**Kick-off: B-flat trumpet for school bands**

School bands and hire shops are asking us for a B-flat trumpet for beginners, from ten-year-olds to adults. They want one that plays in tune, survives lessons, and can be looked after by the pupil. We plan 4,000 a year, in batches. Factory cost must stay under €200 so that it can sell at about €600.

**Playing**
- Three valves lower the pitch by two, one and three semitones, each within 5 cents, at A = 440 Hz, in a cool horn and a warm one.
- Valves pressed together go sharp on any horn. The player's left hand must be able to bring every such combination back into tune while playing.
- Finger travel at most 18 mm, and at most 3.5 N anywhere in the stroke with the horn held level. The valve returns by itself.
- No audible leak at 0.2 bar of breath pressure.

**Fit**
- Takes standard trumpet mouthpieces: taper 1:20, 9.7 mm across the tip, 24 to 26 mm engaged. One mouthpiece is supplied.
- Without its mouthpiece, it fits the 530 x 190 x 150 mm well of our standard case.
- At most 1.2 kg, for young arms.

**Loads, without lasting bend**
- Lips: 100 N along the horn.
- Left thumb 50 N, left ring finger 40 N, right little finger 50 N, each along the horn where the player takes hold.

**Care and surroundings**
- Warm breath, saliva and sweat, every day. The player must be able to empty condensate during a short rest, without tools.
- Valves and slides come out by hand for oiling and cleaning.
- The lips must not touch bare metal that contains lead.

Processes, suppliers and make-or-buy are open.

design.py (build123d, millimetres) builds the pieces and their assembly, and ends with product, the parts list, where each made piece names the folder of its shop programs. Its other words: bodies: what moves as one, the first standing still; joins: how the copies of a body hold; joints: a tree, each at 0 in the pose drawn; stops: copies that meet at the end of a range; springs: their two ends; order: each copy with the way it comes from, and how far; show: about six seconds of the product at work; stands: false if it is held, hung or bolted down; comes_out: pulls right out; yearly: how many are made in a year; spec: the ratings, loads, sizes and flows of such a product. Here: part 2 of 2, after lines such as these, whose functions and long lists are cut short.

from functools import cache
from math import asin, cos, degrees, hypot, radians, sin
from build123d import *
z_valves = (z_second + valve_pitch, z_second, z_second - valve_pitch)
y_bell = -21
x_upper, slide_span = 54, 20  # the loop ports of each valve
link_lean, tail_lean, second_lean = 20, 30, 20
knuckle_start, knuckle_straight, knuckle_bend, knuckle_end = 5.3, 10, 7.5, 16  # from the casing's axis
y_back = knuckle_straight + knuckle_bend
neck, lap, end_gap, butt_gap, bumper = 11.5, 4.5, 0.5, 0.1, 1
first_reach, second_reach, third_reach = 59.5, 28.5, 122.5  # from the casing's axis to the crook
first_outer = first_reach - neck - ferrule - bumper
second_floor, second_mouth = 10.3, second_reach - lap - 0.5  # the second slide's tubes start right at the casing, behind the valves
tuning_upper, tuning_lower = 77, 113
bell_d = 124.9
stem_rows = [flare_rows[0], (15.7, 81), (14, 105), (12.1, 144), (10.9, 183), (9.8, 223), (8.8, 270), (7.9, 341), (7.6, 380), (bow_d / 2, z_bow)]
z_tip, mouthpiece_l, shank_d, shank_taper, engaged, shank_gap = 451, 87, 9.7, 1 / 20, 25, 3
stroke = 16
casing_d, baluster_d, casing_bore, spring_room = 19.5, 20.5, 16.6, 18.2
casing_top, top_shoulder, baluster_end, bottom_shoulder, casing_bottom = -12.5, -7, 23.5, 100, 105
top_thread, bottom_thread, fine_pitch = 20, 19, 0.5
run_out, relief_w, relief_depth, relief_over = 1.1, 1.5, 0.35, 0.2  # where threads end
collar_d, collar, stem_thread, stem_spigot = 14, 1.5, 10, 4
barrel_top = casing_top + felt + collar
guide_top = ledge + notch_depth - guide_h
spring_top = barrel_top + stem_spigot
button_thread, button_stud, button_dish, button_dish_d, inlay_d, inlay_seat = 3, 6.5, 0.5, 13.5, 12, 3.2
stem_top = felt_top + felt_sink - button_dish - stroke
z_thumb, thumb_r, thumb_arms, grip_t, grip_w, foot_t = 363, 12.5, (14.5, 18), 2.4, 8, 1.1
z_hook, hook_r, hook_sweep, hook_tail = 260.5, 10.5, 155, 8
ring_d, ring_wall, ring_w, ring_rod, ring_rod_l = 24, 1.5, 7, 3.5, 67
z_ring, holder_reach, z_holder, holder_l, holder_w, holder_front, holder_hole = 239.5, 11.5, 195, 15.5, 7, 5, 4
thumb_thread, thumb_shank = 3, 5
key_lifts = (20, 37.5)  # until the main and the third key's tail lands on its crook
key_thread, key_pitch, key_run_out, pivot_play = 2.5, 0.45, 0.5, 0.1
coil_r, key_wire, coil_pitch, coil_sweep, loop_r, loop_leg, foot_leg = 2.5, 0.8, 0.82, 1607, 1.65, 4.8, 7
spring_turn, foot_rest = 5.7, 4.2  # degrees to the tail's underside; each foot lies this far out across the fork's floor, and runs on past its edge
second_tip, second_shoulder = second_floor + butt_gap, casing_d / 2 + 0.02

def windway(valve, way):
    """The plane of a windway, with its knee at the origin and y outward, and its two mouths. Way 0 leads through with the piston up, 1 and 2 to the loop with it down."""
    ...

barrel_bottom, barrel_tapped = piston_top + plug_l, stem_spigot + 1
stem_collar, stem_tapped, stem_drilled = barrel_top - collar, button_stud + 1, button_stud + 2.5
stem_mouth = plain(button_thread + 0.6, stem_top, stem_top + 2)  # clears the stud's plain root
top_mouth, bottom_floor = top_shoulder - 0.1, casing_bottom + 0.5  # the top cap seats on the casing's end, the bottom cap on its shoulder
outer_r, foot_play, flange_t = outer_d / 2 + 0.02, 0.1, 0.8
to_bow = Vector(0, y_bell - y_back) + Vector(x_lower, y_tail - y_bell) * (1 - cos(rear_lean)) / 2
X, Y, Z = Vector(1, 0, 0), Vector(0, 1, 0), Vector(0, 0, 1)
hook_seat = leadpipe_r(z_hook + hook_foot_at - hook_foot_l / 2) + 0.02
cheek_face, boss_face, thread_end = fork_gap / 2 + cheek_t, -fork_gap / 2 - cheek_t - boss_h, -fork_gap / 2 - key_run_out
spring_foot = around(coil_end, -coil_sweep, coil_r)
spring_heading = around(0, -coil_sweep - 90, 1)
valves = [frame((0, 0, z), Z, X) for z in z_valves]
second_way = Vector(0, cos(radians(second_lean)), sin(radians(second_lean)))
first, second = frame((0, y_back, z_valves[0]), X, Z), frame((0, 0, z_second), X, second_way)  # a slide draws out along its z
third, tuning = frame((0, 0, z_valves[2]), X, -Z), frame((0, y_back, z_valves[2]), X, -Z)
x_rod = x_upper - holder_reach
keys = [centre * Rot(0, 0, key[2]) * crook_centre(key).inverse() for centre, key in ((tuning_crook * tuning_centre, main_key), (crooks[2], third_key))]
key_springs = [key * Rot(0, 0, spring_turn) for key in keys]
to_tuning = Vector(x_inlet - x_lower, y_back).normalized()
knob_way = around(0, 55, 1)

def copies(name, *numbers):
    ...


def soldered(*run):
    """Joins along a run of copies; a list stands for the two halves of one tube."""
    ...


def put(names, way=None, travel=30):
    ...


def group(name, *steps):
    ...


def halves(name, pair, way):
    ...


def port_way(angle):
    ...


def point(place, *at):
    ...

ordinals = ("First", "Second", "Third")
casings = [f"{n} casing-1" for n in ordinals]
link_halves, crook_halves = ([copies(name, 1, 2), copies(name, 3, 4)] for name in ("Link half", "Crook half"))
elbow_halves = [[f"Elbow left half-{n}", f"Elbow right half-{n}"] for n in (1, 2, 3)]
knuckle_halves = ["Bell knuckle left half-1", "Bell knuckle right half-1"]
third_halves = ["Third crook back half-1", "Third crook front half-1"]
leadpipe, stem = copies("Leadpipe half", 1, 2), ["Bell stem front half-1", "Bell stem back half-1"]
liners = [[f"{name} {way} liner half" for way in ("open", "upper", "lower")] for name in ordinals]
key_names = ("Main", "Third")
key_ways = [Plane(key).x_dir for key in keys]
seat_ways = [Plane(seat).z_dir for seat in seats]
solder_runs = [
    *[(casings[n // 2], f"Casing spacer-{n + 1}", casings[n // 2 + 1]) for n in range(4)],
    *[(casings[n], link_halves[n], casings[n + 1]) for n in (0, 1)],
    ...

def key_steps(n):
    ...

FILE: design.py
def valve_steps(n):
    lining = [step for way in (1, 2, 0) for liner in [liners[n - 1][way]] for step in (
        halves(liner, copies(liner, 1, 2), -(Plane(valves[n - 1] * windway(n - 1, way)[0].location).z_dir)), put(f"@{liner}", X, 65))]
    return [group(f"piston {n}", put(f"{ordinals[n - 1]} piston-1"), *lining, put(f"Piston disc-{n}", X), put(f"Spring barrel-{n}", -X),
                  put(f"Valve guide-{n}", Z), put(f"Valve spring-{n}", -X, 40), put(f"Valve stem-{n}", -X), put(f"Felt-{n}", -X)),
            put(f"@piston {n}", -X, 110), put(f"Top cap-{n}", -X), put(f"Felt-{n + 3}", -X), put(f"Bottom cap-{n}", X),
            group(f"button {n}", put(f"Finger button-{n}"), put(f"Button inlay-{n}", -X)), put(f"@button {n}", -X)]


order = [
    put(casings[1]),
    *[step for n, angle in enumerate((link_lean, 180 - link_lean)) for step in (
        halves(f"link {n + 1}", link_halves[n], -X), put(f"@link {n + 1}", port_way(angle)),
        put(copies("Casing spacer", 2 * n + 1, 2 * n + 2), (Z, -Z)[n]), put(casings[2 * n], port_way(-angle)))],
    *[step for n, way in enumerate((-X, -X, X)) for step in (halves(f"elbow {n + 1}", elbow_halves[n], way), put(f"@elbow {n + 1}", Y))],
    halves("bell knuckle", knuckle_halves, X), put("@bell knuckle", port_way(tail_lean)),
    put(copies("Second outer tube", 1, 2), second_way), put(copies("Straight knuckle", 1, 2), -Z),
    put(["Ferrule-1", "First outer tube-2", "Bell ferrule-1"], Z), put("First inner tube-1", Z),
    put(["Ferrule-3", "Third fixed tube-1"], -Z), put("Third inner tube-1", -Z), put("Third brace-1", to_tuning), put("Knob-2", knob_way), put("Lower tuning tube-1", -Z, 120),
    put(["Tail brace-1", "Bell post-1"], -Y), put("Leadpipe post-1", Y),
    group("leadpipe", put(leadpipe[0]), put(leadpipe[1], Y), put("Receiver-1", Z), put("Upper tuning tube-1", -Z), put("Finger hook-1", -X)), put("@leadpipe", Y),
    group("fixed brace", put("Brace rod-1"), put("Brace socket-1", -X), put("Brace socket-2", X)), put("@fixed brace", -Z),
    put("Front brace-1", -Y), put(["Front flange-1", "Post flange-1"], -Y),
    group("bell", put("Bell flare-1"), put("Rim wire-1", Z, 70), put(stem[0], -Y), put(stem[1], Y),
          *[put(name, -to_bow.normalized()) for name in ("Rear flange-1", "Rear brace-1")]),
    {"put": ["@bell"], "path": [[0, -0.08, 6], [0, -90, 0]]},
    put(copies("Bumper ring", 1), Z, 50), put(copies("Bumper ring", 3), -Z, 110),
    group("first slide", put(crook_halves[0][0]), put(crook_halves[0][1], Y), put(["First outer tube-1", "Ferrule-2"], -Z), put("First inner tube-2", -Z),
          put("Thumb saddle-1", -X), put("Bumper ring-2", -Z, 50)),
    {"put": ["@first slide"], "path": [[0, 0, 47], [0, 40, 0]]},
    group("second slide", put(crook_halves[1][0]), put(crook_halves[1][1], Plane(second).y_dir), put(copies("Second inner tube", 1, 2), -second_way), put("Knob-1", second_way)),
    put("@second slide", second_way),
    group("third slide", put(third_halves[0]), put(third_halves[1], -Y), put(["Third upper tube-1", "Third lower tube-1"], Z), put("Slide brace-1", Z, 90), put("Third inner tube-2", Z),
          put("Tube bead-1", Z), put("Ring holder-1", -X), put("Drain nipple-2", seat_ways[1]), put("Third key saddle-1", key_ways[1]), put("Bumper ring-4", Z, 70),
          *key_steps(2), put("Finger ring-1", Z, 40), put("Thumbscrew-1", -X)),
    {"put": ["@third slide"], "path": [[0, 0, -107], [90, 0, 0]]},
    group("tuning slide", put("Tuning crook-1"), put(copies("Tuning ferrule", 1, 2), Z), put(copies("Tuning leg", 1, 2), Z),
          group("slide brace", put("Brace rod-2"), put("Brace socket-3", -X), put("Brace socket-4", X)), put("@slide brace", Z, 90),
          put("Drain nipple-1", seat_ways[0]), put("Main key saddle-1", key_ways[0]), *key_steps(1)),
    {"put": ["@tuning slide"], "path": [[0, 0, -72], [0, 60, 0]]},
    *valve_steps(1), *valve_steps(2), *valve_steps(3),
    put("Mouthpiece-1", Z)]

made = {
    ("brass C260", "brass"): "Link half, Elbow left half, Elbow right half, Bell knuckle left half, Bell knuckle right half, Straight knuckle, Crook half, Third crook back half, "
                             "Third crook front half, Tuning crook, Brace rod, Bell flare, Rim wire, Bell stem front half, Bell stem back half, "
                             "Front flange, Post flange, Rear flange, Piston disc, " + ", ".join(sum(liners, [])),
    ("brass C360", "brass"): "First casing, Second casing, Third casing, Casing spacer, Brace socket, Slide brace, Receiver, Bell ferrule, Drain nipple, Spring barrel, "
                             "Third brace, Tail brace, Bell post, Leadpipe post, Front brace, Rear brace",
    ("brass C360", "nickel"): "Valve stem, Top cap, Bottom cap, Finger button, Thumbscrew",
    ("brass C360", "silver"): "Mouthpiece",
    ("brass C260", "copper"): "Leadpipe half",
    ("brass CC754S", "brass"): "Finger hook, Thumb saddle, Ring holder, Main key saddle, Third key saddle",
    ("brass CC754S", "nickel"): "Finger ring, Main water key, Third water key",
    ("nickel silver", "nickel"): "Ferrule, First outer tube, First inner tube, Second outer tube, Second inner tube, Third upper tube, Third fixed tube, Third lower tube, "
                                 "Third inner tube, Tube bead, Upper tuning tube, Lower tuning tube, Tuning ferrule, Tuning leg, Knob",
    ("stainless steel 304", "stainless steel"): "First piston, Second piston, Third piston, Valve spring, Key screw",  # the springs' wire is drawn spring-hard
    ("stainless spring steel 301", "stainless steel"): "Key spring",
    ("PA6", "white plastic"): "Valve guide",
    ("acrylic", "#eef0f2 plastic"): "Button inlay",
    ("felt", "black felt"): "Felt",
    ("cork", "#a5602f cork"): "Key cork"}
pieces = {name: {"folder": name.lower().replace(" ", "_"), "material": material, "finish": finish} for (material, finish), names in made.items() for name in names.split(", ")}
pieces["Bumper ring"] = {"bought": "ORING 12x1", "finish": "black rubber"}
pieces["Key spring"]["flexible"] = True
for name in sum(liners, ["Bell flare"]):
    pieces[name]["set"] = True


def thread(male, d, start, end, pitch=fine_pitch):
    start, end = ((0, 0, z) if isinstance(z, (int, float)) else z for z in (start, end))
    return {"male": male, "d": d, "pitch": pitch, "from": start, "to": end}


for name, threads in {
        **{f"{n} casing": [thread(True, top_thread, casing_top, top_shoulder - relief_w), thread(True, bottom_thread, bottom_shoulder + relief_w, casing_bottom)] for n in ordinals},
        **{f"{n} key saddle": [thread(False, key_thread, boss_face, thread_end, key_pitch)] for n in key_names},
        "Top cap": [thread(False, top_thread, casing_top + relief_w, top_mouth)],
        "Bottom cap": [thread(False, bottom_thread, bottom_shoulder, bottom_floor - relief_w)],
        "Spring barrel": [thread(False, stem_thread, barrel_top, barrel_top + barrel_tapped)],
        "Valve stem": [thread(True, stem_thread, barrel_top + relief_w, spring_top), thread(False, button_thread, stem_mouth[1][1], stem_top + stem_tapped)],
        "Finger button": [thread(True, button_thread, button_dish + run_out, button_stud)],
        "Ring holder": [thread(False, thumb_thread, (-holder_front, 0, 0), (-holder_hole / 2, 0, 0))],
        "Thumbscrew": [thread(True, thumb_thread, 0, thumb_shank - run_out)],
        "Key screw": [thread(True, key_thread, boss_face, thread_end, key_pitch)]}.items():
    pieces[name]["threads"] = threads

# The ring slides between its holder and the third casing.
ring_reach = x_rod - holder_front - (x_rod + holder_hole / 2 - ring_d / 2)
ring_range = [z_holder + holder_l / 2 + (ring_d ** 2 / 4 - ring_reach ** 2) ** 0.5 - z_ring, z_valves[2] - casing_d / 2 - ring_d / 2 - z_ring]


def slide(name, on, at, way, travel, **more):
    return {"name": name, "type": "slide", "on": on, "moves": name, "at": list(at), "axis": list(way), "range": travel, **more}


product = {
    "name": "B-flat trumpet",
    "yearly": 4000,
    "stands": False,  # it is held in the hands, and kept in its case
    "pieces": pieces,
    "bodies": {
        "body": casings,
        **{f"valve {n}": [f"{name} piston-1", *(copy for liner in liners[n - 1] for copy in copies(liner, 1, 2)),
                          *(f"{piece}-{n}" for piece in ("Piston disc", "Spring barrel", "Valve stem", "Felt", "Finger button", "Button inlay"))] for n, name in enumerate(ordinals, 1)},
        "first slide": [*crook_halves[0], "First outer tube-1", "Ferrule-2", "First inner tube-2", "Thumb saddle-1", "Bumper ring-2"],
        "second slide": [*crook_halves[1], *copies("Second inner tube", 1, 2), "Knob-1"],
        "third slide": [*third_halves, "Third upper tube-1", "Third lower tube-1", "Third inner tube-2", "Tube bead-1", "Slide brace-1", "Ring holder-1", "Bumper ring-4",
                        "Drain nipple-2", "Third key saddle-1", "Key screw-2", "Key spring-2"],
        "tuning slide": ["Tuning crook-1", *copies("Tuning ferrule", 1, 2), *copies("Tuning leg", 1, 2), *copies("Brace socket", 3, 4), "Brace rod-2",
                         "Drain nipple-1", "Main key saddle-1", "Key screw-1", "Key spring-1"],
        **{f"{name.lower()} key": [f"{name} water key-1", f"Key cork-{n}"] for n, name in enumerate(key_names, 1)},
        "ring": ["Finger ring-1"], "thumbscrew": ["Thumbscrew-1"], "mouthpiece": ["Mouthpiece-1"]},
    "joins": [*(join for run in solder_runs for join in soldered(*run)),
              *([f"Bumper ring-{n}", tube, "press"] for n, tube in enumerate(("First inner tube-1", "First inner tube-2", "Third inner tube-1", "Third inner tube-2"), 1)),
              *([f"Button inlay-{n}", f"Finger button-{n}", "glue"] for n in (1, 2, 3)),
              *([f"Felt-{n + 3}", f"Top cap-{n}", "glue"] for n in (1, 2, 3)),
              *([f"Key cork-{n}", f"{name} water key-1", "glue"] for n, name in enumerate(key_names, 1))],
    "joints": [
        *[slide(f"valve {n}", "body", (x_upper, 0, z), X, [0, stroke]) for n, z in enumerate(z_valves, 1)],
        slide("first slide", "body", point(first, x_upper, 0, first_reach / 2), Z, [0, first_outer - lap - end_gap], comes_out=True, holds_by=["First inner tube-2", "First outer tube-2"]),
        slide("second slide", "body", point(second, x_upper, 0, knuckle_end), second_way, [0, second_mouth - second_tip], comes_out=True, holds_by=["Second inner tube-2", "Second outer tube-2"]),
        # These two ranges end 3 before the legs leave their tubes; the slides then lift away sideways, past the flare
        slide("third slide", "body", point(third, x_upper, 0, third_reach / 2), -Z, [0, 93], comes_out=True, holds_by=["Third inner tube-2", "Third fixed tube-1"]),
        slide("tuning slide", "body", point(tuning, 0, 0, tuning_lower), -Z, [0, 68], comes_out=True, holds_by=["Tuning leg-2", "Lower tuning tube-1"]),
        # The mouthpiece sticks in its self-holding taper, and a twist frees it
        slide("mouthpiece", "body", (0, y_back, z_tip), Z, [0, engaged + 5], loose=True),
        {"name": "thumbscrew", "type": "screw", "on": "third slide", "moves": "thumbscrew", "at": [x_rod, 0, z_holder], "axis": list(-X), "pitch": fine_pitch, "range": [0, 360 * (holder_front + holder_hole / 2 - ring_rod) / fine_pitch], "comes_out": True},
        slide("ring", "third slide", (x_rod, 0, z_holder), Z, ring_range, after={"thumbscrew": 360}, holds_by=["Thumbscrew-1", "Finger ring-1"]),
        *[{"name": f"{name.lower()} key", "type": "hinge", "on": on, "moves": f"{name.lower()} key", "at": point(key, 0, 0, 0), "axis": list(Y), "range": [0, lift]}
          for name, on, key, lift in zip(key_names, ("tuning slide", "third slide"), keys, key_lifts)]],
    "stops": [
        *[{"joint": f"valve {n}", "at": at, "between": pair} for n in (1, 2, 3) for at, pair in ((0, [f"Felt-{n}", f"Top cap-{n}"]), (stroke, [f"Finger button-{n}", f"Felt-{n + 3}"]))],
        {"joint": "first slide", "at": 0, "between": ["First outer tube-1", "Bumper ring-1"]},
        {"joint": "second slide", "at": 0, "between": ["Second inner tube-1", "Second outer tube-1"]},
        {"joint": "third slide", "at": 0, "between": ["Third upper tube-1", "Bumper ring-3"]},
        {"joint": "tuning slide", "at": 0, "between": ["Tuning ferrule-1", "Upper tuning tube-1"]},
        *[{"joint": f"{name.lower()} key", "at": at, "between": pair} for n, name, lift, crook in zip((1, 2), key_names, key_lifts, ("Tuning crook-1", third_halves[0]))
          for at, pair in ((0, [f"Key cork-{n}", f"Drain nipple-{n}"]), (lift, [f"{name} water key-1", crook]))]],

    "springs": [
        *[{"copy": f"Valve spring-{n}", "from": ["body", [guide_top, 0, z]], "to": [f"valve {n}", [spring_top, 0, z]]} for n, z in enumerate(z_valves, 1)],
        *[{"copy": f"Key spring-{n}", "from": [on, point(key, spring_foot + spring_heading * foot_rest)], "to": [f"{name.lower()} key", point(key, coil_r, loop_leg + loop_r, 0)]}
          for n, (name, on, key) in enumerate(zip(key_names, ("tuning slide", "third slide"), key_springs), 1)]],
    "order": order,
    "show": [
        {"move": {"tuning slide": 10}, "seconds": 0.8},
        *[{"move": {f"valve {n}": stroke * (n in down) for n in (1, 2, 3)}, "seconds": 0.4} for down in ((2,), (1,), (1, 2), (2, 3), (1, 3))],
        {"move": {"valve 2": stroke, "third slide": 25, "first slide": 13}, "seconds": 0.8},
        {"move": {"valve 1": 0, "valve 2": 0, "valve 3": 0, "third slide": 0, "first slide": 0}, "seconds": 0.8},
        {"move": {"main key": key_lifts[0], "third key": key_lifts[1]}, "seconds": 0.6},
        {"move": {"main key": 0, "third key": 0, "tuning slide": 0}, "seconds": 0.8}],
    "spec": {
        "size": [None, bell_d, z_tip + mouthpiece_l], "grams": 1050,
        "loads": [{"on": "Mouthpiece-1", "newtons": 100, "way": list(-Z), "at": [0, y_back, z_tip + mouthpiece_l]},
                  {"on": "Finger hook-1", "newtons": 50, "way": list(Z), "at": [-hook_seat - hook_r, y_back, z_hook + hook_r]},
                  {"on": "Thumb saddle-1", "newtons": 50, "way": list(-Z), "at": [x_upper - outer_r - grip_t - thumb_r, y_back, z_thumb - thumb_r]},
                  {"on": "Finger ring-1", "newtons": 40, "way": list(Z), "at": [x_rod + holder_hole / 2 - ring_d / 2, 0, z_ring + ring_d / 2]}],
        "flows": [{"of": "air", "bar": 0.1, "in": [0, y_back, z_tip + 10], "out": [0, y_bell, stem_rows[5][1]], "open": {f"valve {n}": down for n in (1, 2, 3)}, "bore": 7} for down in (0, stroke)]}}
